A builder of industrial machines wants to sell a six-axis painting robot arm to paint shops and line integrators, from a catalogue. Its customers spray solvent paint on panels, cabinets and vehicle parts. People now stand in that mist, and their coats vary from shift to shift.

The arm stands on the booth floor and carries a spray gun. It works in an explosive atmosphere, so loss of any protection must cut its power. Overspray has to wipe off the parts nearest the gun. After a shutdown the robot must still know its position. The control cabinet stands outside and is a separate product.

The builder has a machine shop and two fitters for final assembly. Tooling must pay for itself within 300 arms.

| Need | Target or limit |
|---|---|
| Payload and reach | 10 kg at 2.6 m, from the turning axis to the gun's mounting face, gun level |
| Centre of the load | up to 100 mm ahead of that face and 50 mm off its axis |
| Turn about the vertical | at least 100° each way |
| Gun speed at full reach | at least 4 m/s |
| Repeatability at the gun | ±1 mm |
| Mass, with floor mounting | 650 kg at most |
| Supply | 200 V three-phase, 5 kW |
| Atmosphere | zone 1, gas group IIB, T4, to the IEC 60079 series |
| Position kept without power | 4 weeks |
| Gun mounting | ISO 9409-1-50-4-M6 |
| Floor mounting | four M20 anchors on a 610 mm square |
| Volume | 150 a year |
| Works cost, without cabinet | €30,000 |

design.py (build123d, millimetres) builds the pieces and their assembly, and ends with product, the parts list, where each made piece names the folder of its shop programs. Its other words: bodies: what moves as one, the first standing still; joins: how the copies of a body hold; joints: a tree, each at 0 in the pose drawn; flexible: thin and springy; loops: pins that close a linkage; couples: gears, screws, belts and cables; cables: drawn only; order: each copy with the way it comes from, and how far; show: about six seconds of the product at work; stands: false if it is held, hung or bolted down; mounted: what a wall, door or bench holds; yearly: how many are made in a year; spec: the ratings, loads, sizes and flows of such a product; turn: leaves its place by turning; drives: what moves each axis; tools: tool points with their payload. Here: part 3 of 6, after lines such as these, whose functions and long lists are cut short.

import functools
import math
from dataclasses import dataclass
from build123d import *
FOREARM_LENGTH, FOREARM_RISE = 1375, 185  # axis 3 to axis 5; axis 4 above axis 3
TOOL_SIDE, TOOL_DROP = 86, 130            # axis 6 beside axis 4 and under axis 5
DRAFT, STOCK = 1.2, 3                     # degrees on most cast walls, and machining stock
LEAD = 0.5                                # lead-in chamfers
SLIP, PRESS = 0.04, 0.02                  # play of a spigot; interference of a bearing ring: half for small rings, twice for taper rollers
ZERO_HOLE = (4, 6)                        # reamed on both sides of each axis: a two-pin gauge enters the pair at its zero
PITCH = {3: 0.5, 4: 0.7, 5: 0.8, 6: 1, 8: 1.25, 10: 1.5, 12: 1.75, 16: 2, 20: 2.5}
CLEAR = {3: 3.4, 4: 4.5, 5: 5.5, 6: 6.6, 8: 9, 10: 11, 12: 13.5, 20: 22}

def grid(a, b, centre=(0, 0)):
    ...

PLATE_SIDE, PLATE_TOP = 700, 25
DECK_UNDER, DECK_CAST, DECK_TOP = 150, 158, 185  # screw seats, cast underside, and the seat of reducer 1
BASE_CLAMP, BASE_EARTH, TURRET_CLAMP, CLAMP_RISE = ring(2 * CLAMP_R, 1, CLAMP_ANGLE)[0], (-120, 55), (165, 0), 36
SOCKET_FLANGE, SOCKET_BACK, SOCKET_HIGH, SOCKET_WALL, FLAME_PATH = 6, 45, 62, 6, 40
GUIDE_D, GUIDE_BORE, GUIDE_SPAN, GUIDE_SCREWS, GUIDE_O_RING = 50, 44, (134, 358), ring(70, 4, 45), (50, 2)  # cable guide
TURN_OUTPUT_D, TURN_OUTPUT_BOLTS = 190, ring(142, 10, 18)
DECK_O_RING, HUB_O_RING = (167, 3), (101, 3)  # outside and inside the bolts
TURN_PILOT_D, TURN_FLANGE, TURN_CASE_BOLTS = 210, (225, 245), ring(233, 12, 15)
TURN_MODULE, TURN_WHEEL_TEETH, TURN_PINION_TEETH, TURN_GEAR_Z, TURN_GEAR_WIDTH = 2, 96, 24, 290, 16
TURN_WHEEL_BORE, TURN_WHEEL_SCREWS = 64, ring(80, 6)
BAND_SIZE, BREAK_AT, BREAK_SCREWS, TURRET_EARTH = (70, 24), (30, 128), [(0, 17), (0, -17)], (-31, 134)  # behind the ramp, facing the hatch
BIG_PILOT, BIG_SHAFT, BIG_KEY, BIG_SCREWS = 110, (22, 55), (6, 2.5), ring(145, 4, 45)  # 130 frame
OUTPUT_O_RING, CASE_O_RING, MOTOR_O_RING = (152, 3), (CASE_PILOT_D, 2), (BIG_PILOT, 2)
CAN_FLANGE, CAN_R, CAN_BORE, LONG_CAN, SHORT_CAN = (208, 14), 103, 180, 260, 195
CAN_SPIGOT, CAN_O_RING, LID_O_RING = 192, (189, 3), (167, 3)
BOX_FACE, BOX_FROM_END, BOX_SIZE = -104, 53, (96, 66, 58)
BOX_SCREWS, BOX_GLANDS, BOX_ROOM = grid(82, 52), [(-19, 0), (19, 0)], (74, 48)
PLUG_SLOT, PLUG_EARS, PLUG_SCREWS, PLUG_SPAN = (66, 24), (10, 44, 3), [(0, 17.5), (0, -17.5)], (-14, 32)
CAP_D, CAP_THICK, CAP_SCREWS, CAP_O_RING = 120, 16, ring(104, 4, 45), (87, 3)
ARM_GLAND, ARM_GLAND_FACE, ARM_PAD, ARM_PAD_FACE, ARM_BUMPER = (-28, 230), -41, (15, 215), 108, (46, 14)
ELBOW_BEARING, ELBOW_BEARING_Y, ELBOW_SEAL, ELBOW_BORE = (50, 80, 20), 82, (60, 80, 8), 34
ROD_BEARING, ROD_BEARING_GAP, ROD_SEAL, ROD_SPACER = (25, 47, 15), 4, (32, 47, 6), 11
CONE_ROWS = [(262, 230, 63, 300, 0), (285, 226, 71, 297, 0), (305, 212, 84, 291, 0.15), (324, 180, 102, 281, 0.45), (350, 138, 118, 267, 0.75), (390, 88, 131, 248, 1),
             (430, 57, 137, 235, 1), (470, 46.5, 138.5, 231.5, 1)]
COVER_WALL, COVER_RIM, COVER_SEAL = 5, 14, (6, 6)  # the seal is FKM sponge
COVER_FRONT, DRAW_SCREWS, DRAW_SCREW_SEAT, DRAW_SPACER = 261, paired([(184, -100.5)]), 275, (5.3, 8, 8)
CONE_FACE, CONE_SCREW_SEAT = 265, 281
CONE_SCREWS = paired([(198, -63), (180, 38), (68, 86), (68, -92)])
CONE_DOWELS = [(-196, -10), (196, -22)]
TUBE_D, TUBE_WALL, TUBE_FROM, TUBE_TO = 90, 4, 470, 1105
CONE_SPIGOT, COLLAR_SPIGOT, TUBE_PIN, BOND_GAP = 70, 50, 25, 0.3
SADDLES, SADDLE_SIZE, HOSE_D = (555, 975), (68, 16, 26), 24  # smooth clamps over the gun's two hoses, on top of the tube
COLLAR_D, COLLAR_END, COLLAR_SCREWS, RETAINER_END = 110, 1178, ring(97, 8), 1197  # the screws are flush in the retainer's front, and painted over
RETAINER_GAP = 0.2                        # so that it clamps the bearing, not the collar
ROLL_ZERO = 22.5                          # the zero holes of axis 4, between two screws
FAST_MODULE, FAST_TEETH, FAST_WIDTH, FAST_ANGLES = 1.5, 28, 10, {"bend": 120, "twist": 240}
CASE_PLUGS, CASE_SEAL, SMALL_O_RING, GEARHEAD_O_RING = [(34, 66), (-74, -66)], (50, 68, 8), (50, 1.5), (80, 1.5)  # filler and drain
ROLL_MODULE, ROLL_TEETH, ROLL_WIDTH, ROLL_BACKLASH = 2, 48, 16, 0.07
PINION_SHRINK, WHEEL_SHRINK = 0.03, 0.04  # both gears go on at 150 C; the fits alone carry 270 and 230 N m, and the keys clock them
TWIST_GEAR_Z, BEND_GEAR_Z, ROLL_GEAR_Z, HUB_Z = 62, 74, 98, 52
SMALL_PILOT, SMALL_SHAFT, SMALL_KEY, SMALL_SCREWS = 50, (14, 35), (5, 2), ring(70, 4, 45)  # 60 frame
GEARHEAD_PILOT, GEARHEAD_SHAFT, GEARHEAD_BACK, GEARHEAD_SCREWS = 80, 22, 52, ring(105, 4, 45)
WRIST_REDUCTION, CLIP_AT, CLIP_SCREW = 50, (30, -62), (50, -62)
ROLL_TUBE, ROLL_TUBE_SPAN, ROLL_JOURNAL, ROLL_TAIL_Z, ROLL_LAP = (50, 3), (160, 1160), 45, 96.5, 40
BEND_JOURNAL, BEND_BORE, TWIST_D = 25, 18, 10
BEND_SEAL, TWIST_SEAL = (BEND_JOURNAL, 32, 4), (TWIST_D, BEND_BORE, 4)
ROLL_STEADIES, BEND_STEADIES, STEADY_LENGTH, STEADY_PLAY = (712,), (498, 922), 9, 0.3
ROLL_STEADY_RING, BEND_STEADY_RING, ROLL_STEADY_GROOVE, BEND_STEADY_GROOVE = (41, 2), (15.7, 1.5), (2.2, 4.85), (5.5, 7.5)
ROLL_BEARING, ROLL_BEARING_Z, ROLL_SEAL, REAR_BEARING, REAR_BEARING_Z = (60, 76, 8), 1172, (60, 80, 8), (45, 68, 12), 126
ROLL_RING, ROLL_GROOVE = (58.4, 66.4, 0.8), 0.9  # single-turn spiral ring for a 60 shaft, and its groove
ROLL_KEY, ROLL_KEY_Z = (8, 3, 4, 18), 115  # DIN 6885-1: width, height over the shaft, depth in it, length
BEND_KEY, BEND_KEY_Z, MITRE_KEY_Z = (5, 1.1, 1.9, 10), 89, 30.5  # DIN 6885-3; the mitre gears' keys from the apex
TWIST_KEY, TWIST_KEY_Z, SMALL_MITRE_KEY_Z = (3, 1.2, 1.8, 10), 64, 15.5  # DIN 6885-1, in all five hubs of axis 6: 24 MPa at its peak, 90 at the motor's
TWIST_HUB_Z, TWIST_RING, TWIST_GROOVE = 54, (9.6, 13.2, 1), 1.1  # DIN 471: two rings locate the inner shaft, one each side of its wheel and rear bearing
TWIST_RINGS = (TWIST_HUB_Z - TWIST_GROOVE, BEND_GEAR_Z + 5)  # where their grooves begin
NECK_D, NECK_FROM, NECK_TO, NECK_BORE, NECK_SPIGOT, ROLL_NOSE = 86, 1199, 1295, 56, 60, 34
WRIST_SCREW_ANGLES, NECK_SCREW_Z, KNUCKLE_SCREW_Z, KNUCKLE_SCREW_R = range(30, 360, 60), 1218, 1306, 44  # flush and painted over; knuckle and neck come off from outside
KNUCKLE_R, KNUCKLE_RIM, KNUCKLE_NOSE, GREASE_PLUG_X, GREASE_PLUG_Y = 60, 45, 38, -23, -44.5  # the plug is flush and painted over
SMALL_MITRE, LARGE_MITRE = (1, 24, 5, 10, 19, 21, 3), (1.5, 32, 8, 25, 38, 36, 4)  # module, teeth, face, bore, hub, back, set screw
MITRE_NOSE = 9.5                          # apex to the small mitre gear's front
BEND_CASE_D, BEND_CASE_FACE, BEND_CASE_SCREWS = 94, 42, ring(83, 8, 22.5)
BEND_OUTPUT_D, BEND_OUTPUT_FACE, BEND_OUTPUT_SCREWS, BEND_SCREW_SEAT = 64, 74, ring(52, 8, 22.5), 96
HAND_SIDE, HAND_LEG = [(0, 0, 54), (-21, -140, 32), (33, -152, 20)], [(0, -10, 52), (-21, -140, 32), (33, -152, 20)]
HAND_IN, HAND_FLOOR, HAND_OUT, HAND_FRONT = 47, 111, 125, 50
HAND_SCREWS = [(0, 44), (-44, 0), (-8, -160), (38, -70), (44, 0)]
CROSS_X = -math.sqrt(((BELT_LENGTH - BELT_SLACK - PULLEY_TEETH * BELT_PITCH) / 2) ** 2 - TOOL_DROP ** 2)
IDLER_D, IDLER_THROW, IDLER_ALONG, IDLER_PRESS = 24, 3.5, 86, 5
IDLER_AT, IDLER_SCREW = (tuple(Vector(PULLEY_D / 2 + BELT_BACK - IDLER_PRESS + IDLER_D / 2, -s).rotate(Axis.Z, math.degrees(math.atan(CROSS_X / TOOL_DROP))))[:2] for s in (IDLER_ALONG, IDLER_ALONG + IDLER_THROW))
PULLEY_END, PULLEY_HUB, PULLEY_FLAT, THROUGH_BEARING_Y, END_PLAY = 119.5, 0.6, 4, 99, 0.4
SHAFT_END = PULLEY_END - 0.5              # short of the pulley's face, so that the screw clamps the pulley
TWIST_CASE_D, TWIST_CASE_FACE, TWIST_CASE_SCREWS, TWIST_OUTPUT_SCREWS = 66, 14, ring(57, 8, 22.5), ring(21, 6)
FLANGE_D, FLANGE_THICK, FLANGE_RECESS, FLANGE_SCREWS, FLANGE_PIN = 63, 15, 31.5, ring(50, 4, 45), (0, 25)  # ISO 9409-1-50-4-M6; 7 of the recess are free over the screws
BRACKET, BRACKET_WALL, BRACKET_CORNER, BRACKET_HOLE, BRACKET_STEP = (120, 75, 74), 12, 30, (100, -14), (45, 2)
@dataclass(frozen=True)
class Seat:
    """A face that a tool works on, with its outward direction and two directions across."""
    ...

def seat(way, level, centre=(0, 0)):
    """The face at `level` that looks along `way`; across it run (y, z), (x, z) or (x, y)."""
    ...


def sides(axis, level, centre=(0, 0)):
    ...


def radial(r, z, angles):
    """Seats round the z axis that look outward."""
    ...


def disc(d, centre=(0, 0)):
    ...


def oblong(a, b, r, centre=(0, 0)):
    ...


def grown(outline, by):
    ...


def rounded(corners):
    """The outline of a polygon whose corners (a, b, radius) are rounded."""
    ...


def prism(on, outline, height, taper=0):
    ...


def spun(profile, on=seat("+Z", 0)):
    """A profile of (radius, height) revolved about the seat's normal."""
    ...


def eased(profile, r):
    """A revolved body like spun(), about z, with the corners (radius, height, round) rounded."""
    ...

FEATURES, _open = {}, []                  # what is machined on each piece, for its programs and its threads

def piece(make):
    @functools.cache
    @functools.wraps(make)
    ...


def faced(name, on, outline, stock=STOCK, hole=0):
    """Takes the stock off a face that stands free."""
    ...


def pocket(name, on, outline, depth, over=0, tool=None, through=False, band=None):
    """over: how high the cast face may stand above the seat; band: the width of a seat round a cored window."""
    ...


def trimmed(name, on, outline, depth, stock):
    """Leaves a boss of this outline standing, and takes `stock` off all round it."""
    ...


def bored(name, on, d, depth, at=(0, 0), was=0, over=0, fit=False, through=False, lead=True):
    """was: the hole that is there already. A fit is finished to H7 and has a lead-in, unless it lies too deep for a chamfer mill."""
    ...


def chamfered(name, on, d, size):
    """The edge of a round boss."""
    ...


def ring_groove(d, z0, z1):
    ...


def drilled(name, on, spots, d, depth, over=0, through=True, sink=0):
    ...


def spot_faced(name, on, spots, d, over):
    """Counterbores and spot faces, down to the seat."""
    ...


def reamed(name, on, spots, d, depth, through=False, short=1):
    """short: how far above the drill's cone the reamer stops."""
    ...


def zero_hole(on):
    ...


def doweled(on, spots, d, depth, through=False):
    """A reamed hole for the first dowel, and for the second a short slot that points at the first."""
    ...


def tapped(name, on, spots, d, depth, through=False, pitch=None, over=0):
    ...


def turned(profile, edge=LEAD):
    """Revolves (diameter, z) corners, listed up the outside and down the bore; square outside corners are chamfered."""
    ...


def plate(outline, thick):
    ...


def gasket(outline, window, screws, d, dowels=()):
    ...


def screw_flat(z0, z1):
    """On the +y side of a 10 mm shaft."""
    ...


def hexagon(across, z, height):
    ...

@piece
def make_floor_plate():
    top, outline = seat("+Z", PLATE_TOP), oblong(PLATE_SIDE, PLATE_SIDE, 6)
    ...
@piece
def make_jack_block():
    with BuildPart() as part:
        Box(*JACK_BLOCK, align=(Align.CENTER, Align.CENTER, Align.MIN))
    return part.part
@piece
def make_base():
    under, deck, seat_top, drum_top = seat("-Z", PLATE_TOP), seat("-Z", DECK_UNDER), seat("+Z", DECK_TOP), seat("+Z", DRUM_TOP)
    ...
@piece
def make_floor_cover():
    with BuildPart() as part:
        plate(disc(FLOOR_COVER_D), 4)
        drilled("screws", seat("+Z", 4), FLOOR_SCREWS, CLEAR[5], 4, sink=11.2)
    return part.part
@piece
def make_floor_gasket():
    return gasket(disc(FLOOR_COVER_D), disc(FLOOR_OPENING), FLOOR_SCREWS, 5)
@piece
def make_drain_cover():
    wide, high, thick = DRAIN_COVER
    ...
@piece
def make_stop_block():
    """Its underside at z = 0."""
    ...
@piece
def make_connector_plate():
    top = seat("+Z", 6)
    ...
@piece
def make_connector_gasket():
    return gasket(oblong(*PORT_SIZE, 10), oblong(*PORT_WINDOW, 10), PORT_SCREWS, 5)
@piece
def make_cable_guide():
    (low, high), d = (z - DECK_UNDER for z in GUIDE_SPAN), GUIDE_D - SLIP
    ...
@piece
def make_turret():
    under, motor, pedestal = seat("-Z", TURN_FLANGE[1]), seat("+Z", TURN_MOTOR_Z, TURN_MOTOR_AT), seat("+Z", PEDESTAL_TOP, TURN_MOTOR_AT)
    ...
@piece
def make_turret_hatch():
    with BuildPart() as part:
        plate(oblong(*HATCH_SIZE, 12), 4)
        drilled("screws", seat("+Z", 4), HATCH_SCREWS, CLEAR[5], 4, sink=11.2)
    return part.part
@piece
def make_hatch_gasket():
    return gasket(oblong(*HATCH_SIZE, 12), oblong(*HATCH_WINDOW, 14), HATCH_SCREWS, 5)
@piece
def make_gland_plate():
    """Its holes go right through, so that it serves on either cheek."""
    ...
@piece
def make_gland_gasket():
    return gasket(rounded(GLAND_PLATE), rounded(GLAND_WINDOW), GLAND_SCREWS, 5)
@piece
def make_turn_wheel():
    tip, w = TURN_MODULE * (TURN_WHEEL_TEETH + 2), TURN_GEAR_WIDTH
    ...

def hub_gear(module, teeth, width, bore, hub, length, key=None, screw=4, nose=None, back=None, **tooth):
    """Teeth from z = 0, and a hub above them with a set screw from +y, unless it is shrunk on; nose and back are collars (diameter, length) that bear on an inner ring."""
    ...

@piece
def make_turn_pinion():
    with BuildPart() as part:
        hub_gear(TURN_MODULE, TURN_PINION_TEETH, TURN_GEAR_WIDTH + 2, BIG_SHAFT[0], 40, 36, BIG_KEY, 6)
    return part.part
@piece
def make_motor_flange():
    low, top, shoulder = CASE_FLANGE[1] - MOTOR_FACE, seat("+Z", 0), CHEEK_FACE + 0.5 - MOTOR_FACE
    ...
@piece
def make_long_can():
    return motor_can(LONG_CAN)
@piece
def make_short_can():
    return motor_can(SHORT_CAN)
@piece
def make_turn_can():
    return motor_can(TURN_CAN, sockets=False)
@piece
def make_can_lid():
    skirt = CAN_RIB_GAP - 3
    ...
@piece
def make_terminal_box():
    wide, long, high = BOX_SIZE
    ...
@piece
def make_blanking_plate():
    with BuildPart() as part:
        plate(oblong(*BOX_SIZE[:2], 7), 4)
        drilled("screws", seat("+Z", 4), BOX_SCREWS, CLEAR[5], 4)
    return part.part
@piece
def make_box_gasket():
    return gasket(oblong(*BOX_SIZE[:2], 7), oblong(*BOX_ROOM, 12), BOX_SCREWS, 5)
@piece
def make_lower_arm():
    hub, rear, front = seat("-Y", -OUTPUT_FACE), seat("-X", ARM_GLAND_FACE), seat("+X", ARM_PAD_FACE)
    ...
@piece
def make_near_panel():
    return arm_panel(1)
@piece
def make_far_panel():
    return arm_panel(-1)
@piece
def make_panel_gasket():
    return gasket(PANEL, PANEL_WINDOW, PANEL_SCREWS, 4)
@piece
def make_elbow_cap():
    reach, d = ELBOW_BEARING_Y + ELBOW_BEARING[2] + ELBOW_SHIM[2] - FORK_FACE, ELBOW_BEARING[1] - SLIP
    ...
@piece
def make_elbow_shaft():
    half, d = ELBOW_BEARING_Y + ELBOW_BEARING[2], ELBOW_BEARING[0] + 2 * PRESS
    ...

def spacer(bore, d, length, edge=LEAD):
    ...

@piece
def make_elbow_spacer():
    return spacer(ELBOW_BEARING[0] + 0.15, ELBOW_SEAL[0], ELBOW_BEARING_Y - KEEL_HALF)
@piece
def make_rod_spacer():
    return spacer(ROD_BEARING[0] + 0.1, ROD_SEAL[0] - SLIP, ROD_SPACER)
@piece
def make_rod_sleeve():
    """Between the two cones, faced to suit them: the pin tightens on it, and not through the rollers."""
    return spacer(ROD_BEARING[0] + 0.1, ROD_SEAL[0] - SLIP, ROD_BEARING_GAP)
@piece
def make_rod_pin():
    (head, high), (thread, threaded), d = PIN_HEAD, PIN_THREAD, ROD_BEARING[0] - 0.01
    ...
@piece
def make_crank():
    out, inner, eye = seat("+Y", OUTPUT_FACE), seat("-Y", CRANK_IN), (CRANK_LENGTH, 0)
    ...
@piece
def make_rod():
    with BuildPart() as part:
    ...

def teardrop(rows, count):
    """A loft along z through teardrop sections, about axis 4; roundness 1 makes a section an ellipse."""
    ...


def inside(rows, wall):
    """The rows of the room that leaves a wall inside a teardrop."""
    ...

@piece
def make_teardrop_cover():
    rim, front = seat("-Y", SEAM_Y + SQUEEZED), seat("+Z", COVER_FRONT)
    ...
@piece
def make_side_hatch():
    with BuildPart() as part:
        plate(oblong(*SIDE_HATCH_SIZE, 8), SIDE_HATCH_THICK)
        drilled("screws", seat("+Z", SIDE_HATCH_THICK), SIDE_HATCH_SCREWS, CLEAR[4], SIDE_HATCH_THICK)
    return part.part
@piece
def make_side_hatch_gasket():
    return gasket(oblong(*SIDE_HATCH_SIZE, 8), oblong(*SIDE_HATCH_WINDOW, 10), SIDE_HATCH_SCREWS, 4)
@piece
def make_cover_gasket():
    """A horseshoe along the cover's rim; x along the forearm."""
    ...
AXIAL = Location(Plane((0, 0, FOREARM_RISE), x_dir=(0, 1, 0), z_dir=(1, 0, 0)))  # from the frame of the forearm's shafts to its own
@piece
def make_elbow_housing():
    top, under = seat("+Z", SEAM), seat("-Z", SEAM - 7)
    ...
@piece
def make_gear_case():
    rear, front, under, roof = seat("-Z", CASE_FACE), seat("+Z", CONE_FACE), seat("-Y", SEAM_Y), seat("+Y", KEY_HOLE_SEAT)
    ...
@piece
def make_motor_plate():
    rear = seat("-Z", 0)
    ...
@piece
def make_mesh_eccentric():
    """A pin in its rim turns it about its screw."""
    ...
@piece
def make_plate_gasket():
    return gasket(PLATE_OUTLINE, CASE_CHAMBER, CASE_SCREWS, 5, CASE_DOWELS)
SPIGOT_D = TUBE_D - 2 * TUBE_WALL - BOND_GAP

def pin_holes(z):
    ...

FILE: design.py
@functools.cache
def cone_skin():
    with BuildPart() as part:
        add(teardrop(CONE_ROWS, 40))
        add(prism(seat("+Z", TUBE_FROM - 4), disc(TUBE_D - 1), CONE_SPIGOT + 4 + STOCK, DRAFT))
    return part.part


@functools.cache
def cone_room():
    rows = inside(CONE_ROWS, 8)
    with BuildPart() as part:
        add(teardrop(rows[1:-1] + [(455, 35, FOREARM_RISE - 35, FOREARM_RISE + 35, 1)], 18))
        add([prism(seat("+Z", CONE_FACE), disc(d, spot), 110) for d, spots in ((28, CONE_SCREWS), (26, DRAW_SCREWS)) for spot in spots], mode=Mode.SUBTRACT)
        add(prism(seat("+Z", CONE_FACE - 30), oblong(300, 136, 60, (0, -3)), 54))
        add(prism(seat("+Z", 440), disc(66), TUBE_FROM + CONE_SPIGOT + 30 - 440))
    return part.part


@piece
def make_cone():
    rear, nose = seat("-Z", CONE_FACE), seat("+Z", TUBE_FROM + CONE_SPIGOT)
    with BuildPart() as part:
        add(cone_skin())
        add(cone_room(), mode=Mode.SUBTRACT)
        faced("flange", rear, oblong(464, 240, 10, (0, -2)))
        drilled("screws", rear, CONE_SCREWS, CLEAR[8], CONE_SCREW_SEAT - CONE_FACE + 1)
        doweled(rear, CONE_DOWELS, 8, 12)
        spot_faced("spacer seats", seat("-Z", COVER_FRONT + DRAW_SPACER[2]), DRAW_SCREWS, DRAW_SPACER[1] + 0.1, COVER_FRONT + DRAW_SPACER[2] - CONE_FACE)
        drilled("draw screws", rear, DRAW_SCREWS, CLEAR[5], DRAW_SCREW_SEAT - CONE_FACE + 1)
        faced("nose", nose, disc(TUBE_D), hole=60)
        trimmed("tube spigot", nose, disc(SPIGOT_D), CONE_SPIGOT, 8)
        chamfered("spigot's lead-in", nose, SPIGOT_D, 1)
        pin_holes(TUBE_FROM + TUBE_PIN)
        spot_faced("screw scallops", seat("+Z", CONE_SCREW_SEAT), CONE_SCREWS, 15, 62)
        spot_faced("draw screws' scallops", seat("+Z", DRAW_SCREW_SEAT), [(a, b - 2.5) for a, b in DRAW_SCREWS], 15, 26)  # open below
    return part.part


def tube(d, wall, length):
    with BuildPart() as part:
        Cylinder(d / 2, length, align=(Align.CENTER, Align.CENTER, Align.MIN))
        if wall:
            Cylinder(d / 2 - wall, length, align=(Align.CENTER, Align.CENTER, Align.MIN), mode=Mode.SUBTRACT)
    return part.part


@piece
def make_forearm_tube():
    length = TUBE_TO - TUBE_FROM
    with BuildPart() as part:
        add(tube(TUBE_D, TUBE_WALL, length))
        for face in radial(TUBE_D / 2, 0, (0, 180)):
            drilled("pins", face, [(0, TUBE_PIN), (0, length - TUBE_PIN)], 6.5, TUBE_WALL)
        tapped("hose saddles", seat("+Y", TUBE_D / 2), [(0, z - TUBE_FROM) for z in SADDLES], 4, TUBE_WALL, through=True)
    return part.part


@piece
def make_collar():
    end, bearing = COLLAR_END - TUBE_TO, COLLAR_END - ROLL_BEARING_Z
    with BuildPart() as part:
        turned([(SPIGOT_D, -COLLAR_SPIGOT), (SPIGOT_D, 0), (TUBE_D, 0), (TUBE_D, 8), (COLLAR_D, 42), (COLLAR_D, end), (ROLL_BEARING[1], end), (ROLL_BEARING[1], end - bearing), (70, end - bearing), (70, -COLLAR_SPIGOT)])
        pin_holes(-TUBE_PIN)
        tapped("screws", seat("+Z", end), COLLAR_SCREWS, 4, 13)
    return part.part


@piece
def make_seal_retainer():
    end, ring_top = RETAINER_END - COLLAR_END, ROLL_BEARING_Z + ROLL_BEARING[2] - COLLAR_END
    with BuildPart() as part:
        turned([(COLLAR_D, RETAINER_GAP), (COLLAR_D, end - 1), (COLLAR_D - 2, end), (84, end), (84, end - 5), (ROLL_SEAL[1], end - 5), (ROLL_SEAL[1], end - 5 - ROLL_SEAL[2]), (70, end - 5 - ROLL_SEAL[2]), (70, ring_top), (ROLL_BEARING[1], ring_top), (ROLL_BEARING[1], RETAINER_GAP)])
        drilled("screws", seat("+Z", end), COLLAR_SCREWS, CLEAR[4], end - RETAINER_GAP, sink=9)
        zero_hole(*radial(COLLAR_D / 2, 7, [ROLL_ZERO]))
    return part.part


# ---- Wrist drives: gears and nested shafts
@piece
def make_roll_pinion():
    with BuildPart() as part:
        hub_gear(ROLL_MODULE, ROLL_TEETH, ROLL_WIDTH, GEARHEAD_SHAFT - 0.01 - PINION_SHRINK, 44, 32, BIG_KEY, None, backlash=ROLL_BACKLASH)
    return part.part


@piece
def make_roll_wheel():
    with BuildPart() as part:
        hub_gear(ROLL_MODULE, ROLL_TEETH, ROLL_WIDTH, ROLL_JOURNAL - 0.01 - WHEEL_SHRINK, 64, REAR_BEARING_Z - ROLL_GEAR_Z, ROLL_KEY, None, nose=(51, 2), backlash=ROLL_BACKLASH)
    return part.part


@piece
def make_bend_pinion():
    with BuildPart() as part:
        hub_gear(FAST_MODULE, FAST_TEETH, FAST_WIDTH, SMALL_SHAFT[0], 28, BEND_GEAR_Z + FAST_WIDTH - HUB_Z, SMALL_KEY)
    return part.part


@piece
def make_twist_pinion():
    with BuildPart() as part:
        hub_gear(FAST_MODULE, FAST_TEETH, FAST_WIDTH, SMALL_SHAFT[0], 28, TWIST_GEAR_Z + FAST_WIDTH - HUB_Z, SMALL_KEY)
    return part.part

@piece
def make_bend_wheel():
    with BuildPart() as part:
        hub_gear(FAST_MODULE, FAST_TEETH, FAST_WIDTH, BEND_JOURNAL, 38, ROLL_TAIL_Z + 0.5 - BEND_GEAR_Z, BEND_KEY, nose=(28.5, 2))
    return part.part


@piece
def make_twist_wheel():
    with BuildPart() as part:
        hub_gear(FAST_MODULE, FAST_TEETH, FAST_WIDTH, TWIST_D, 24, TWIST_GEAR_Z + FAST_WIDTH - TWIST_HUB_Z, TWIST_KEY, back=(12.8, BEND_GEAR_Z - TWIST_GEAR_Z - FAST_WIDTH))
    return part.part


def key_seat(d, key, middle, way=1):
    width, _, depth, length = key
    pocket("key seat", sides("X", d / 2)[way > 0], [(0, middle + side * (length - width) / 2, width / 2) for side in (-1, 1)], depth, tool=max(width - 2, 2))


@piece
def make_roll_tube():
    return tube(*ROLL_TUBE, ROLL_TUBE_SPAN[1] - ROLL_TUBE_SPAN[0])


@piece
def make_roll_tail():
    """Its end is relieved, so that the shrunk wheel doesn't pinch the bearing inside."""
    shoulder, joint, spigot = REAR_BEARING_Z + REAR_BEARING[2] - ROLL_TAIL_Z, ROLL_TUBE_SPAN[0] - ROLL_TAIL_Z, ROLL_TUBE[0] - 2 * ROLL_TUBE[1] - 0.3
    with BuildPart() as part:
        turned([(ROLL_JOURNAL - 0.6, 0), (ROLL_JOURNAL - 0.6, 9.5), (ROLL_JOURNAL - 0.01, 11), (ROLL_JOURNAL - 0.01, shoulder), (ROLL_TUBE[0], shoulder), (ROLL_TUBE[0], joint), (spigot, joint), (spigot, joint + ROLL_LAP), (29, joint + ROLL_LAP),
                (29, 12), (BEND_SEAL[1] - 2 * PRESS, 12), (BEND_SEAL[1] - 2 * PRESS, 7.5), (37 - PRESS / 2, 7.5), (37 - PRESS / 2, 0)])
        key_seat(ROLL_JOURNAL, ROLL_KEY, ROLL_KEY_Z - ROLL_TAIL_Z)
    return part.part


@piece
def make_roll_head():
    """A sleeve over the tube's end at z = 0. Bearing, ring, seal and neck go on from the front, and the steady passes through it."""
    z = lambda at: at - ROLL_TUBE_SPAN[1]
    socket, bore, land, nose = ROLL_TUBE[0] + 0.3, ROLL_TUBE[0] - 2 * ROLL_TUBE[1] + 0.2, z(ROLL_BEARING_Z + ROLL_BEARING[2]), z(NECK_FROM + ROLL_NOSE)
    with BuildPart() as part:
        turned([(58, -ROLL_LAP), (58, 0), (64, 4), (64, z(ROLL_BEARING_Z)), (ROLL_BEARING[0] + PRESS, z(ROLL_BEARING_Z)), (ROLL_BEARING[0] + PRESS, land), (ROLL_SEAL[0], land + ROLL_GROOVE), (ROLL_SEAL[0], z(NECK_FROM)),
                (NECK_BORE - SLIP, z(NECK_FROM)), (NECK_BORE - SLIP, nose), (bore + 2, nose), (bore, nose - 4), (bore, 0), (socket, 0), (socket, -ROLL_LAP)])
        ring_groove(ROLL_RING[0], land, land + ROLL_GROOVE)
        for face in radial(NECK_BORE / 2, z(NECK_SCREW_Z), WRIST_SCREW_ANGLES):
            tapped("neck screws", face, [(0, 0)], 6, 6.5, through=True)
    return part.part


@piece
def make_bend_tube():
    """The middle shaft, in one piece of hollow shafting, ground to h6: a key seat and a seat for the inner shaft's bearing at each end."""
    length, d, bearing_d = FOREARM_LENGTH - SMALL_MITRE[5] - BEND_GEAR_Z, BEND_JOURNAL, 19 - PRESS / 2
    with BuildPart() as part:
        turned([(d, 0), (d, length), (bearing_d, length), (bearing_d, length - 5), (BEND_BORE, length - 5), (BEND_BORE, 5), (bearing_d, 5), (bearing_d, 0)], 0.2)
        for z in (BEND_KEY_Z, FOREARM_LENGTH - MITRE_KEY_Z):
            key_seat(BEND_JOURNAL, BEND_KEY, z - BEND_GEAR_Z)
    return part.part


def steady(tube_bore, bearing_d, width, o_ring_size, groove):
    d, bore = tube_bore - STEADY_PLAY, bearing_d - 2 * PRESS
    with BuildPart() as part:
        turned([(d, 0), (d, STEADY_LENGTH), (bearing_d - 2, STEADY_LENGTH), (bearing_d - 2, width), (bore, width), (bore, 0)], 0.3)
        ring_groove(o_ring_size[0], *groove)
    return part.part


@piece
def make_roll_steady():
    return steady(ROLL_TUBE[0] - 2 * ROLL_TUBE[1], 37, 7, ROLL_STEADY_RING, ROLL_STEADY_GROOVE)


@piece
def make_bend_steady():
    return steady(BEND_BORE, 15, 4, BEND_STEADY_RING, BEND_STEADY_GROOVE)


@piece
def make_twist_shaft():
    length = FOREARM_LENGTH - MITRE_NOSE - HUB_Z
    with BuildPart() as part:
        add(tube(TWIST_D, 0, length))
        screw_flat(4, 11)
        screw_flat(length - 11, length)
        for z in (TWIST_KEY_Z, FOREARM_LENGTH - SMALL_MITRE_KEY_Z):
            key_seat(TWIST_D, TWIST_KEY, z - HUB_Z, -1)
        for z in TWIST_RINGS:
            ring_groove(TWIST_RING[0], z - HUB_Z, z - HUB_Z + TWIST_GROOVE)
    return part.part


def pulley_shaft(start, collar):
    """Along z as it lies across the wrist: journals at both ends of a collar, a key seat and a flat for the mitre gear, a flat for the pulley, and a thread."""
    d, end = TWIST_D - 0.01, seat("+Z", SHAFT_END)
    turned([(0, start), (d, start), (d, collar[0]), (14, collar[0]), (14, collar[1]), (d, collar[1]), (d, SHAFT_END), (0, SHAFT_END)], 0.3)
    tapped("pulley screw", end, [(0, 0)], 4, 9)
    pocket("pulley flat", end, oblong(10, 20, 4, (PULLEY_FLAT + 5, 0)), SHAFT_END - HAND_FLOOR, tool=6)
    screw_flat(start + 6.5, start + 13.5)
    key_seat(TWIST_D, TWIST_KEY, collar[0] + MITRE_NOSE - SMALL_MITRE_KEY_Z, -1)


@piece
def make_through_shaft():
    with BuildPart() as part:
        pulley_shaft(-SMALL_MITRE[5] - 6, (-MITRE_NOSE, THROUGH_BEARING_Y))
    return part.part


@piece
def make_cross_shaft():
    with BuildPart() as part:
        pulley_shaft(TOOL_SIDE - SMALL_MITRE[5] - 6, (TOOL_SIDE - MITRE_NOSE, HAND_FLOOR - 9))
    return part.part


@piece
def make_pulley_spacer():
    """The pulley's screw clamps pulley, spacer and inner ring against the through shaft's collar; the outer ring floats."""
    return spacer(TWIST_D + 0.1, 14, HAND_FLOOR - THROUGH_BEARING_Y - 6, 0.2)


# ---- Wrist
@piece
def make_neck():
    body, end = NECK_TO - NECK_FROM, FOREARM_LENGTH - LARGE_MITRE[5] - NECK_FROM
    with BuildPart() as part:
        turned([(NECK_D, 0), (NECK_D, body), (NECK_SPIGOT - SLIP, body), (NECK_SPIGOT - SLIP, end), (42 - PRESS, end), (42 - PRESS, end - 9), (38, end - 9), (38, body + 4), (NECK_BORE, body - 14), (NECK_BORE, 0)])
        for face in radial(NECK_D / 2, NECK_SCREW_Z - NECK_FROM, WRIST_SCREW_ANGLES):
            drilled("neck screws", face, [(0, 0)], CLEAR[6], (NECK_D - NECK_BORE) / 2, sink=13.5)
        for face in radial(NECK_SPIGOT / 2, KNUCKLE_SCREW_Z - NECK_FROM, WRIST_SCREW_ANGLES):
            tapped("knuckle screws", face, [(0, 0)], 6, 11.5, through=True)
        zero_hole(*radial(NECK_D / 2, 7, [ROLL_ZERO]))
    return part.part


KNUCKLE_BACK = NECK_TO - FOREARM_LENGTH
KNUCKLE_SCREWS = [face.moved(Pos(0, 0, -FOREARM_RISE) * AXIAL) for face in radial(KNUCKLE_SCREW_R, KNUCKLE_SCREW_Z - FOREARM_LENGTH, WRIST_SCREW_ANGLES)]


@functools.cache
def knuckle_skin():
    r, back, rim = NECK_D / 2, KNUCKLE_BACK - STOCK, KNUCKLE_RIM + STOCK
    with BuildPart() as part:
        add(eased([(0, back, 0), (r + 0.5, back, 0), (r + 2, -25, 200), (r + 1, 22, 18), (28, KNUCKLE_NOSE, 14), (0, KNUCKLE_NOSE + 2, 0)], 0).rotate(Axis.Y, 90))
        add(eased([(0, -20, 0), (36, -20, 10), (53, 14, 30), (54.5, 32, 2), (KNUCKLE_R, 33, 3), (KNUCKLE_R, rim, 0), (0, rim, 0)], 0).rotate(Axis.X, -90))
    return part.part


@functools.cache
def knuckle_room():
    return prism(seat("+X", KNUCKLE_BACK - 30), disc(NECK_SPIGOT - 8), 12 - KNUCKLE_BACK + 20).fuse(prism(seat("+Y", -12), disc(50), 88)).clean()


@piece
def make_knuckle():
    rear, rim, case = seat("-X", KNUCKLE_BACK), seat("+Y", KNUCKLE_RIM), seat("+Y", BEND_CASE_FACE)
    with BuildPart() as part:
        add(knuckle_skin())
        add(knuckle_room(), mode=Mode.SUBTRACT)
        faced("rim", rim, disc(2 * KNUCKLE_R), hole=46)
        bored("reducer seat", rim, BEND_CASE_D, KNUCKLE_RIM - BEND_CASE_FACE, was=50, fit=True)
        bored("gear room", case, 56, BEND_CASE_FACE + 15, was=0)
        bored("hub room", seat("+Y", -15), 30, SMALL_MITRE[5] - 15)
        bored("bearing seat", seat("+Y", -SMALL_MITRE[5]), 22 - PRESS / 2, 6, fit=True)
        bored("ring relief", seat("+Y", -SMALL_MITRE[5] - 6), 16, 1.5)
        tapped("reducer screws", case, BEND_CASE_SCREWS, 4, 10)
        faced("neck face", rear, disc(NECK_D + 2), hole=46)
        bored("neck seat", rear, NECK_SPIGOT, -KNUCKLE_BACK - 16, was=NECK_SPIGOT - 8, fit=True)
        for face in KNUCKLE_SCREWS:
            drilled("screws", face, [(0, 0)], CLEAR[6], KNUCKLE_SCREW_R - NECK_SPIGOT / 2, sink=13.5)
        zero_hole(seat("+Z", KNUCKLE_R, (0, KNUCKLE_RIM - 5.5)))
        plug = seat("-Y", GREASE_PLUG_Y)
        drilled("grease plug's countersink", plug, [(GREASE_PLUG_X, 0)], CLEAR[6], 3.5, over=1, sink=13.5)
        tapped("grease plug", plug.lifted(-4), [(GREASE_PLUG_X, 0)], 6, -GREASE_PLUG_Y - 4 - NECK_SPIGOT / 2, through=True)
    return part.part


CROSS_AT, TOOL_AT = (CROSS_X, -TOOL_DROP), (TOOL_SIDE, -TOOL_DROP)
BELT_ROOM = [(0, 0, 35), (*CROSS_AT, 20), (*IDLER_SCREW, IDLER_D / 2 + IDLER_THROW + 1)]


@functools.cache
def hand_skin():
    far = seat("-Y", HAND_OUT + STOCK)
    with BuildPart() as part:
        for outline, edge in ((HAND_SIDE[:1], 2), (HAND_LEG, 14)):
            body = prism(far, outline, HAND_OUT + STOCK - HAND_IN, DRAFT)
            add(body.fillet(edge, body.faces().sort_by(Axis.Y)[0].edges()))
    return part.part


@functools.cache
def hand_room():
    return prism(seat("+Y", HAND_IN - 25), disc(BEND_OUTPUT_D - 6), BEND_OUTPUT_FACE - STOCK - HAND_IN + 25)


@functools.cache
def hand_hollow():
    """The belt's room, a well that lightens the leg, and the rough seat of the last reducer."""
    floor = seat("+Y", HAND_FLOOR + STOCK)
    with BuildPart() as part:
        add(prism(floor, grown(BELT_ROOM, -STOCK), 40))
        add(prism(seat("+Y", HAND_IN + 10), oblong(76, 30, 14, (0, -67)), HAND_FLOOR - HAND_IN - 14))
        add(prism(floor.lifted(-12), oblong(40, 30, 14, (-14, -67)), 20))
        add(prism(seat("+X", TWIST_CASE_FACE + STOCK, TOOL_AT), disc(TWIST_CASE_D - 2 * STOCK), 60))
    return part.part


@piece
def make_end_housing():
    near, far, floor, front = seat("-Y", HAND_IN), seat("+Y", HAND_OUT), seat("+Y", HAND_FLOOR), seat("+X", HAND_FRONT, TOOL_AT)
    output = seat("-Y", BEND_OUTPUT_FACE)
    with BuildPart() as part:
        add(hand_skin())
        add([hand_room(), hand_hollow()], mode=Mode.SUBTRACT)
        faced("cover face", far, oblong(116, 232, 10, (-2, -58)))
        pocket("belt room", far, BELT_ROOM, HAND_OUT - HAND_FLOOR)
        bored("cross shaft room", floor, 30 + PRESS, HAND_FLOOR - TOOL_SIDE + SMALL_MITRE[5], at=CROSS_AT, fit=True)
        bored("bearing seat", seat("+Y", TOOL_SIDE - SMALL_MITRE[5]), 22 - PRESS / 2, 6, at=CROSS_AT, fit=True, lead=False)
        bored("ring relief", seat("+Y", TOOL_SIDE - SMALL_MITRE[5] - 6), 16, 1.5, at=CROSS_AT)
        spot_faced("counterbores", seat("+Y", BEND_SCREW_SEAT), BEND_OUTPUT_SCREWS, 8, HAND_FLOOR - BEND_SCREW_SEAT)
        tapped("cover screws", far, HAND_SCREWS, 4, 9)
        tapped("idler", floor, [IDLER_SCREW], 4, 9)
        bored("flange room", near, BEND_CASE_D + 2, 9, was=BEND_OUTPUT_D - 6)
        bored("reducer room", near.lifted(-9), 74, BEND_OUTPUT_FACE - 3 - HAND_IN - 9, was=BEND_OUTPUT_D - 6)
        bored("output seat", output.lifted(3), BEND_OUTPUT_D, 3, fit=True)
        bored("seat of the floating bearing", output, 22 + PRESS / 2, THROUGH_BEARING_Y + 6 + END_PLAY - BEND_OUTPUT_FACE, fit=True)
        drilled("shaft hole", seat("-Y", THROUGH_BEARING_Y + 6), [(0, 0)], 17, HAND_FLOOR - THROUGH_BEARING_Y - 6)
        drilled("output screws", output, BEND_OUTPUT_SCREWS, CLEAR[4], BEND_SCREW_SEAT - BEND_OUTPUT_FACE + 1)
        pocket("front", front, oblong(100, 100, 10), 0, over=5)
        bored("reducer seat", front, TWIST_CASE_D, HAND_FRONT - TWIST_CASE_FACE, fit=True)
        bored("gear room", seat("+X", TWIST_CASE_FACE, TOOL_AT), 29, TWIST_CASE_FACE - CROSS_X - 4)
        tapped("reducer screws", seat("+X", TWIST_CASE_FACE, TOOL_AT), TWIST_CASE_SCREWS, 3, 7)
        zero_hole(seat("+Z", 52.8, (0, HAND_IN + 15)))
        zero_hole(Seat(front.at(0, TWIST_CASE_D / 2 + 7), front.out, front.a, front.b))  # over the flange's dowel
    return part.part


@piece
def make_belt_cover():
    with BuildPart() as part:
        plate([(a, -b, r - 2.5) for a, b, r in HAND_SIDE[::-1]], 4)
        drilled("screws", seat("+Z", 4), [(a, -b) for a, b in HAND_SCREWS], CLEAR[4], 4, sink=9)
    return part.part


@piece
def make_belt_gasket():
    return gasket(grown(HAND_SIDE, -2.5), BELT_ROOM, HAND_SCREWS, 4)


@piece
def make_twist_cover():
    """Pressed in over the last reducer's screws, flush with the housing's front."""
    return spacer(45, TWIST_CASE_D + 2 * PRESS, HAND_FRONT - 47, 0.2)


@piece
def make_tool_flange():
    top = seat("+Z", FLANGE_THICK)
    with BuildPart() as part:
        turned([(0, -3), (12 - SLIP, -3), (12 - SLIP, 0), (40, 0), (40, 2), (FLANGE_D, 2), (FLANGE_D, FLANGE_THICK), (FLANGE_RECESS, FLANGE_THICK), (FLANGE_RECESS, 4), (0, 4)])
        drilled("screws", seat("+Z", 4), TWIST_OUTPUT_SCREWS, CLEAR[4], 4)
        tapped("tool screws", top, FLANGE_SCREWS, 6, FLANGE_THICK - 2, through=True)
        reamed("dowel", top, [FLANGE_PIN], 6, 6)
    return part.part


@piece
def make_gun_bracket():
    long, wide, high = BRACKET
    near, back = seat("-Y", -wide / 2), seat("-X", 0)
    with BuildPart() as part:
        with BuildSketch(Plane.XY.offset(-high / 2)):
            Polygon((0, -wide / 2), (long, -wide / 2), (long, BRACKET_WALL - wide / 2), (BRACKET_WALL, BRACKET_WALL - wide / 2), (BRACKET_WALL, wide / 2), (0, wide / 2), align=None)
        extrude(amount=high)
        corner = [(long - BRACKET_CORNER - 16, high / 2 + 16, 8), (long + 16, high / 2 - BRACKET_CORNER - 16, 8), (long + 16, high / 2 + 16, 8)]
        pocket("corner", near, rounded(corner), BRACKET_WALL, through=True)
        pocket("step", near, oblong(long - BRACKET_STEP[0] + 12, high + 24, 10, ((long + BRACKET_STEP[0]) / 2 + 6, 0)), BRACKET_STEP[1])
        drilled("gun pin", near, [BRACKET_HOLE], 12, BRACKET_WALL)
        drilled("screws", seat("+X", BRACKET_WALL), FLANGE_SCREWS, CLEAR[6], BRACKET_WALL, sink=13.5)
        reamed("dowel", back, [FLANGE_PIN], 6, BRACKET_WALL, through=True)
    return part.part


# ---- Standard parts
# Cap screws are class 12.9. All screws, and the rod's pins, go in with medium thread lock, which also seals the holes that pass through a wall.
CAP_HEAD = {3: (5.5, 2.5), 4: (7, 3), 5: (8.5, 4), 6: (10, 5), 8: (13, 6), 10: (16, 8), 12: (18, 10)}  # head, key
FASTENERS = {
    "Foot bolt": "ISO4017 M20x55", "Stop bolt": "ISO4762 M12x70", "Drain cover screw": "ISO4762 M8x16", "Floor cover screw": "ISO10642 M5x12", "Connector plate screw": "ISO4762 M5x16",
    "Guide screw": "ISO4762 M5x14", "Turn output bolt": "ISO4762 M12x55", "Turn case bolt": "ISO4762 M10x35", "Turn wheel screw": "ISO4762 M5x16", "Motor screw": "ISO4762 M8x25",
    "Can screw": "ISO4762 M10x30", "Lid screw": "ISO4762 M6x20", "Box screw": "ISO4762 M5x70", "Blanking screw": "ISO4762 M5x14", "Turret hatch screw": "ISO10642 M5x12", "Gland plate screw": "ISO4762 M5x14",
    "Bumper screw": "ISO7380 M8x12", "Break connector screw": "ISO4762 M4x12", "Earth screw": "ISO4762 M6x10",
    "Output bolt": "ISO4762 M12x120", "Case bolt": "ISO4762 M10x90", "Panel screw": "ISO10642 M4x14", "Cap screw": "ISO4762 M5x20", "Shaft set screw": "ISO4026 M8x20", "Rod plug": "ISO4026 M6x6",
    "Gear case bolt": "ISO4762 M10x25", "Cone screw": "ISO4762 M8x30", "Collar screw": "ISO10642 M4x30", "Plate screw": "ISO4762 M5x20", "Wrist motor screw": "ISO4762 M5x16", "Saddle screw": "ISO10642 M4x30",
    "Gearhead screw": "ISO4762 M6x20", "Cover screw": "ISO4762 M5x16", "Side hatch screw": "ISO7380 M4x10", "Test plug": "ISO7380 M6x10", "Grease plug": "ISO10642 M6x10", "Key hole plug": "ISO7380 M6x10",
    "Wrist screw": "ISO10642 M6x25", "Bend case screw": "ISO4762 M4x16", "Bend output screw": "ISO4762 M4x30", "Belt cover screw": "ISO10642 M4x12", "Pulley screw": "ISO7380 M4x8",
    "Twist case screw": "ISO4762 M3x35", "Flange screw": "ISO4762 M4x10", "Bracket screw": "ISO10642 M6x20",
    "Pinion set screw": "ISO4026 M6x8", "Gear set screw": "ISO4026 M4x6", "Mitre set screw": "ISO4026 M3x5",
    "Plug screw": "ISO4762 M3x10", "Eccentric screw": "ISO4762 M5x16", "Draw screw": "ISO4762 M5x25",
    "Power socket screw": "ISO4762 M5x12", "Signal socket screw": "ISO4762 M5x12", "Earth bolt": "ISO4017 M6x20", "Clip screw": "ISO4762 M5x10", "Idler screw": "ISO4762 M4x14",
    "Foot dowel": "ISO2338 12x40", "Dowel": "ISO2338 8x20", "Plate dowel": "ISO2338 6x20", "Tube pin": "ISO2338 6x12", "Tool dowel": "ISO2338 6x16"}


@functools.cache
def fastener(name):
    standard, size = FASTENERS[name].split()
    d, length = map(int, size.lstrip("M").split("x"))
    head, key = CAP_HEAD.get(d, (0, 0))
    shank = [(0, -length), (d / 2 - 0.4, -length), (d / 2, 0.4 - length), (d / 2, 0)]
    with BuildPart() as part:
        if standard == "ISO2338":
            add(spun([(0, 0), (d / 2 - 0.4, 0), (d / 2, 0.8), (d / 2, length - 0.8), (d / 2 - 0.4, length), (0, length)]))
        elif standard == "ISO4017":
            add([spun([*shank, (0, 0)]), hexagon(1.5 * d, 0, 0.625 * d)])
        else:
            top, key, crown = {"ISO4762": (d, key, [(head / 2, 0), (head / 2, 0.9 * d), (0.45 * head, d)]), "ISO7380": (0.55 * d, 0.63 * d, [(0.92 * d, 0), (0.92 * d, 0.1 * d), (0.75 * d, 0.35 * d), (0.42 * d, 0.55 * d)]),
                               "ISO10642": (0, 0.6 * d, [(d / 2, -0.62 * d), (1.12 * d, 0)]), "ISO4026": (0, d / 2, [])}[standard]
            add(spun([*(shank[:3] if standard == "ISO10642" else shank), *crown, (0, top)]))
            add(hexagon(key, top - 0.45 * d, d), mode=Mode.SUBTRACT)
    return part.part


def round_part(profile):
    with BuildPart() as part:
        add(spun([(d / 2, z) for d, z in profile]))
    return part.part


@functools.cache
def annulus(bore, d, width):
    return round_part([(bore, 0), (d, 0), (d, width), (bore, width)])


@functools.cache
def retaining_ring(bore, d, width):
    with BuildPart() as part:
        add(annulus(bore, d, width))
        with Locations((d / 2, 0)):
            Box(d / 2, 3, 4 * width, mode=Mode.SUBTRACT)
    return part.part


BEARINGS = {"Elbow bearing": ("taper roller bearing 32010 X", ELBOW_BEARING, 370), "Rod bearing": ("taper roller bearing 32005 X", ROD_BEARING, 110),
            "Roll bearing": ("crossed roller bearing RA6008", ROLL_BEARING, 90), "Roll rear bearing": ("ball bearing 6909-2RS", REAR_BEARING, 130),
            "Bend front bearing": ("ball bearing 6905-2RS", (25, 42, 9), 42), "Bend rear bearing": ("BEARING 6805", (25, 37, 7), 0), "Twist shaft bearing": ("BEARING 6800", (10, 19, 5), 0),
            "Roll steady bearing": ("BEARING 6805", (25, 37, 7), 0), "Bend steady bearing": ("ball bearing 6700-2RS", (10, 15, 4), 2),
            "Wrist bearing": ("BEARING 6900", (10, 22, 6), 0), "Pulley bearing": ("BEARING 6200", (10, 30, 9), 0)}


@functools.cache
def bearing(name, which):
    bore, d, width = BEARINGS[name][1]
    race = bore + 0.32 * (d - bore)
    if "taper" in BEARINGS[name][0]:      # the cup's back face at z = 0
        wide = race + 0.4 * width
        return round_part([(bore, 0), (race, 0), (wide, width), (bore, width)] if which == "inner" else [(race + 0.04, 0), (d, 0), (d, width), (wide + 0.04, width)])
    raceway = lambda at: [(at, 0.3 * width), (at - 0.12 * (d - bore), 0.42 * width), (at - 0.12 * (d - bore), 0.58 * width), (at, 0.7 * width)]
    if which == "inner":
        return round_part([(bore, 0), (race, 0), *raceway(race), (race, width), (bore, width)])
    return round_part([(race + 1.2, 0), (d, 0), (d, width), (race + 1.2, width), (race + 1.2, width - 0.3), (race + 0.06, width - 0.3), *raceway(race + 0.06)[::-1], (race + 0.06, 0.3), (race + 1.2, 0.3)])


@functools.cache
def lip_seal(bore, d, width):
    """Its back at z = 0; it opens toward +z, where the grease lies."""
    s = min(1, (d - bore) / 12)           # a thin seal is drawn to scale
    return round_part([(bore, width * 0.3), (bore + 3 * s, 0), (d, 0), (d, width), (d - 4 * s, width), (d - 4 * s, width * 0.3), (bore + 5 * s, width * 0.3), (bore + 3 * s, width * 0.8), (bore, width * 0.6)])


@functools.cache
def o_ring(bore, cord):
    with BuildPart() as part:
        Torus((bore + cord) / 2, cord / 2)
    return part.part


O_RINGS = {"Can": CAN_O_RING, "Lid": LID_O_RING, "Deck": DECK_O_RING, "Hub": HUB_O_RING, "Guide": GUIDE_O_RING, "Output": OUTPUT_O_RING, "Case": CASE_O_RING, "Motor": MOTOR_O_RING, "Cap": CAP_O_RING,
           "Gearhead": GEARHEAD_O_RING, "Wrist motor": SMALL_O_RING, "Roll steady": ROLL_STEADY_RING, "Bend steady": BEND_STEADY_RING}


def cover_seal():
    """A sponge ring, stuck round the edge of the cone's flange; drawn free, in the middle of its gap."""
    (_, half, bottom, top, _), rear = CONE_ROWS[0], (COVER_FRONT + CONE_FACE - COVER_SEAL[0]) / 2
    band = lambda inset, over: teardrop([(z, half - inset, bottom + inset, top - inset, 0) for z in (rear - over, rear + COVER_SEAL[0] + over)], 2)
    with BuildPart() as part:
        add(band(0.5, 0))
        add(band(0.5 + COVER_SEAL[1], 1), mode=Mode.SUBTRACT)
    return part.part


def stud(d, pitch, length):
    _open[-1].append(dict(kind="thread", d=d, pitch=pitch, span=(-length, 0)))
    add(Solid.make_cylinder(d / 2, length, Plane((0, 0, -length))))


@piece
def eye_bolt():                           # DIN 580 M12
    with BuildPart() as part:
        stud(12, PITCH[12], 20)
        add([spun([(0, 0), (15, 0), (15, 5), (9, 12), (0, 12)]), Solid.make_torus(21, 6, Plane((0, 0, 32), z_dir=(0, 1, 0)))])
    return part.part


@piece
def buffer(d, high):
    with BuildPart() as part:
        stud(8, PITCH[8], 12)
        add(spun([(0, 0), (d / 2, 0), (d / 2 - 0.5, high - 2), (d / 2 - 2.5, high), (0, high)]))
    return part.part


@piece
def arm_bumper():
    """Rubber on a steel back, with its screw sunk down to the steel."""
    (side, high), back = ARM_BUMPER, 3
    with BuildPart() as part:
        add(prism(seat("+Z", 0), oblong(side, side, 4), high, 2))
        drilled("screw", seat("+Z", back), [(0, 0)], CLEAR[8], back)
        spot_faced("counterbore", seat("+Z", back), [(0, 0)], 15, high)
    return part.part


def anchor():
    with BuildPart() as part:
        add([spun([(0, -PLATE_TOP), (10, -PLATE_TOP), (10, 0), (18.5, 0), (18.5, 3), (10, 3), (10, 26), (8.5, 27.5), (0, 27.5)]), hexagon(30, 3, 18)])
    return part.part


SMALL_GLAND, BOX_GLAND, LARGE_GLAND = (20, 27, 14, 30), (20, 27, 14, 56), (32, 38, 25, 34)  # thread, across flats, bore, height
AIR_FITTING, PRESSURE_SWITCH, EXHAUST_VALVE, HOSE_NIPPLE = (12, 17, 9, 24), (12, 24, 0, 44), (20, 27, 0, 36), (20, 27, 0, 30)
SWITCH_SOCKET, CLIP_BORE = (16, 19, 12, 18), 18  # thread, across flats, barrel, height


@piece
def gland(thread, across, bore, high):
    with BuildPart() as part:
        stud(thread, 1.5, 8)
        add([hexagon(across, 0, 6), spun([(0, 6), (across / 2 - 1.5, 6), (across / 2 - 1.5, high - 2), (across / 2 - 3, high), (0, high)]), hexagon(across, high * 0.4, high * 0.35)])
        if bore:
            Cylinder(bore / 2, 4 * high, mode=Mode.SUBTRACT)
    return part.part


@piece
def socket(side, apart, barrel, back, screw):
    bore, insert = barrel - 2 * SOCKET_WALL, SOCKET_HIGH - FLAME_PATH
    with BuildPart() as part:
        add([prism(seat("+Z", 0), oblong(side, side, 5), SOCKET_FLANGE), round_part([(0, -SOCKET_BACK), (back, -SOCKET_BACK), (back, 1), (barrel, 1), (barrel, SOCKET_HIGH), (bore, SOCKET_HIGH), (bore, insert), (0, insert)])])
        add(Solid.make_box(3, 3, 14, Plane((-1.5, bore / 2 - 2, insert))))  # its key
        drilled("screws", seat("+Z", SOCKET_FLANGE), grid(apart, apart), CLEAR[screw], SOCKET_FLANGE)
    return part.part


@piece
def switch_socket():                      # M12, A-coded, IEC 61076-2-101
    thread, across, barrel, high = SWITCH_SOCKET
    with BuildPart() as part:
        stud(thread, 1.5, 8)
        add([hexagon(across, 0, 5), round_part([(0, 5), (barrel, 5), (barrel, high), (8.3, high), (8.3, high - 8), (0, high - 8)])])
        add(Solid.make_box(1.5, 1.5, 8, Plane((-0.75, 3, high - 8))))  # its key
    return part.part


@piece
def taper_plug(d=10, pitch=1, length=8):  # DIN 906
    with BuildPart() as part:
        stud(d, pitch, length)
        add(hexagon(d / 2, -length / 2, length), mode=Mode.SUBTRACT)
    return part.part


def earth_nut():                          # ISO 4032 M6
    with BuildPart() as part:
        add(hexagon(10, 0, 5.2))
        Cylinder(3, 12, mode=Mode.SUBTRACT)
    return part.part

@piece
def cable_clip():
    """Its screw on z, its loop along y."""
    reach, r = CLIP_AT[0] - CLIP_SCREW[0], CLIP_BORE / 2 + 2
    with BuildPart() as part:
        add([prism(seat("+Z", 0), oblong(7 - reach, 15, 1, ((7 + reach) / 2, 0)), 2), prism(seat("+Y", -7.5), disc(2 * r, (reach, r + 0.5)), 15)])
        add(prism(seat("+Y", -8), disc(CLIP_BORE, (reach, r + 0.5)), 16), mode=Mode.SUBTRACT)
        drilled("screw", seat("+Z", 2), [(0, 0)], CLEAR[5], 2)
    return part.part


CLAMP_BORE, CLAMP_WIDTH = 40, 20


@piece
def harness_clamp():
    """Its stud on z, its ring about x."""
    across = seat("+X", -CLAMP_WIDTH / 2, (0, CLAMP_RISE))
    with BuildPart() as part:
        stud(8, PITCH[8], 12)
        add([hexagon(13, 0, CLAMP_RISE - CLAMP_BORE / 2), prism(across, disc(CLAMP_BORE + 8), CLAMP_WIDTH), prism(across, oblong(CLAMP_BORE + 24, 10, 2), CLAMP_WIDTH)])
        add(prism(across, disc(CLAMP_BORE), CLAMP_WIDTH), mode=Mode.SUBTRACT)
    return part.part


def guide_bush():
    """Pushed over the tube's end, which lies at z = 0."""
    r = GUIDE_D / 2 - 0.05
    with BuildPart() as part:
        add(eased([(r, -8, 0), (r + 2.5, -8, 0), (r + 2.5, 5, 2), (GUIDE_BORE / 2 - 0.5, 5, 3), (GUIDE_BORE / 2 - 0.5, 0, 0), (r, 0, 0)], 0))
    return part.part


BREAK_SIZE, BREAK_FLANGE = (70, 24, 40), 4


@piece
def break_connector():
    """Plug and socket, mated along x."""
    with BuildPart() as part:
        add([prism(seat("+Z", 0), oblong(*BREAK_SIZE[:2], 3), BREAK_SIZE[2]), prism(seat("+Z", 0), oblong(16, 44, 4), BREAK_FLANGE)])
        drilled("screws", seat("+Z", BREAK_FLANGE), BREAK_SCREWS, CLEAR[4], BREAK_FLANGE)
    return part.part


@piece
def hose_saddle():
    """It sits on the forearm's tube, over the gun's two hoses, which run along y."""
    (wide, long, high), r, low = SADDLE_SIZE, HOSE_D / 2, -17
    aside = r + 5                         # leaves a web for the screw
    up = math.sqrt((TUBE_D / 2 + r) ** 2 - aside ** 2) - TUBE_D / 2 - 0.3  # the hoses lie on the tube, and are squeezed a little
    with BuildPart() as part:
        add(prism(seat("+Y", -long / 2), [(aside, up, high - up), (-aside, up, high - up), (1 - wide / 2, low, 1), (wide / 2 - 1, low, 1)], long))
        add(prism(seat("+Y", -long), disc(TUBE_D, (0, -TUBE_D / 2)), 2 * long), mode=Mode.SUBTRACT)
        add([prism(seat("+Y", -long), [(side * aside, low, r), (side * aside, up, r)], 2 * long) for side in (1, -1)], mode=Mode.SUBTRACT)
        drilled("screw", seat("+Z", high), [(0, 0)], CLEAR[4], high, sink=9)
    return part.part


PLUG_SUNK = 0.2


@functools.cache
def zero_plug():
    """It closes a zero hole of the wrist; it is pricked out for the gauge, and a new one pushed in."""
    d, lip = ZERO_HOLE[0], LEAD - PLUG_SUNK
    return round_part([(0, -5), (d, -5), (d, -lip), (d + 2 * lip, 0), (0, 0)])


def key_on(d, key, z0, z1):
    return Solid.make_box(key[1] + 3, key[0] - 0.02, z1 - z0, Plane((d / 2 - 3, 0.01 - key[0] / 2, z0)))


@functools.cache
def parallel_key(width, over, depth, length):
    with BuildPart() as part:
        add(prism(seat("+X", -depth), [(0, side * (length - width) / 2, width / 2 - 0.01) for side in (-1, 1)], depth + over))
    return part.part


# ---- Motors and reducers, drawn to their outside sizes
LONG_MOTOR, SHORT_MOTOR = 232, 178
ANGLED_PLUG, LEAD_OUTLET, OUTLET_R, OUTLET_FROM_END = -74, (30, 20), 58, 20  # motor 1 has angled plugs, the others leads from an outlet on the encoder


def plugs(can):
    return [(x, can - BOX_FROM_END) for x, _ in BOX_GLANDS]


@piece
def motor_plug(wide, long):
    """Panel socket and plug, mated along z, with the thumb latch on +x."""
    (low, high), ears = PLUG_SPAN, PLUG_EARS[2]
    with BuildPart() as part:
        add([prism(seat("+Z", low), oblong(wide, long, 2), 12 - low), prism(seat("+Z", 0), oblong(*PLUG_EARS[:2], 3), ears), prism(seat("+Z", 12), oblong(wide - 2, long - 2, 2), high - 12)])
        add(prism(seat("+X", wide / 2 - 2), oblong(8, 20, 1, (0, 18)), 5))
        drilled("screws", seat("+Z", ears), PLUG_SCREWS, CLEAR[3], ears)
    return part.part


@piece
def servo_case(length, angled=False):
    with BuildPart() as part:
        add([prism(seat("+Z", 0), oblong(130, 130, 22), 12), spun([(0, -6), (BIG_PILOT / 2 - 0.02, -6), (BIG_PILOT / 2 - 0.02, 6), (63, 6), (63, length - 46), (46, length - 40), (46, length), (0, length)])])
        if angled:
            for x, z in plugs(SHORT_CAN):
                add([prism(seat("-Y", -30), disc(22, (x, z)), -ANGLED_PLUG - 34), prism(seat("+Z", z - 22), disc(20, (x, ANGLED_PLUG)), 32)])
        else:
            add(prism(seat("+Y", 30), oblong(*LEAD_OUTLET, 3, (0, length - OUTLET_FROM_END)), OUTLET_R - 22))
        add(spun([(0, -6), (11.05, -6), (11.05, 15.9), (33.5, 15.9), (33.5, 140.1), (0, 140.1)]), mode=Mode.SUBTRACT)
        drilled("screws", seat("+Z", 12), BIG_SCREWS, CLEAR[8], 12)
    return part.part


@functools.cache
def servo_rotor(shaft, key, core):
    (d, length), r = shaft, shaft[0] / 2 - 0.005
    with BuildPart() as part:
        add([spun([(0, -length), (r, -length), (r, 16), (core[0] / 2, 16), (core[0] / 2, core[1]), (0, core[1])]), key_on(d, key, 2 - length, -14)])
    return part.part


WRIST_MOTOR_LENGTH, WRIST_PLUG = 138, (42, 0, 120)


@piece
def wrist_servo_case():
    with BuildPart() as part:
        add([prism(seat("+Z", 0), oblong(60, 60, 5), 8), spun([(0, -3), (SMALL_PILOT / 2 - 0.02, -3), (SMALL_PILOT / 2 - 0.02, 4), (29.5, 4), (29.5, WRIST_MOTOR_LENGTH), (0, WRIST_MOTOR_LENGTH)])])
        add(prism(seat("+X", 20), disc(18, WRIST_PLUG[1:]), WRIST_PLUG[0] - 20))
        add(spun([(0, -3), (7.05, -3), (7.05, 15.9), (16.5, 15.9), (16.5, 80.1), (0, 80.1)]), mode=Mode.SUBTRACT)
        drilled("screws", seat("+Z", 8), SMALL_SCREWS, CLEAR[5], 8)
    return part.part


@piece
def turn_reducer(which):
    (low, high), top, out = TURN_FLANGE, 262, TURN_OUTPUT_D - SLIP
    with BuildPart() as part:
        if which == "case":
            add(round_part([(160.1, 200.1), (200, 200.1), (200, low), (250, low), (250, high), (TURN_PILOT_D - SLIP, high), (TURN_PILOT_D - SLIP, top), (170.1, top), (170.1, 251.9), (160.1, 251.9)]))
            drilled("bolts", seat("+Z", high), TURN_CASE_BOLTS, CLEAR[10], high - low)
        elif which == "output":
            add(round_part([(54, DECK_TOP), (out, DECK_TOP), (out, 200), (160, 200), (160, 252), (170, 252), (170, top), (72.1, top), (72.1, 250.1), (82.1, 250.1), (82.1, 234.9), (54, 234.9)]))
            tapped("bolts", seat("-Z", DECK_TOP), TURN_OUTPUT_BOLTS, 12, 22)
        else:
            add(round_part([(54, 235), (82, 235), (82, 250), (72, 250), (72, 276), (96, 276), (96, TURN_GEAR_Z), (TURN_WHEEL_BORE - 0.02, TURN_GEAR_Z), (TURN_WHEEL_BORE - 0.02, TURN_GEAR_Z + 8), (54, TURN_GEAR_Z + 8)]))
            tapped("wheel screws", seat("+Z", TURN_GEAR_Z), TURN_WHEEL_SCREWS, 5, 9)
    return part.part
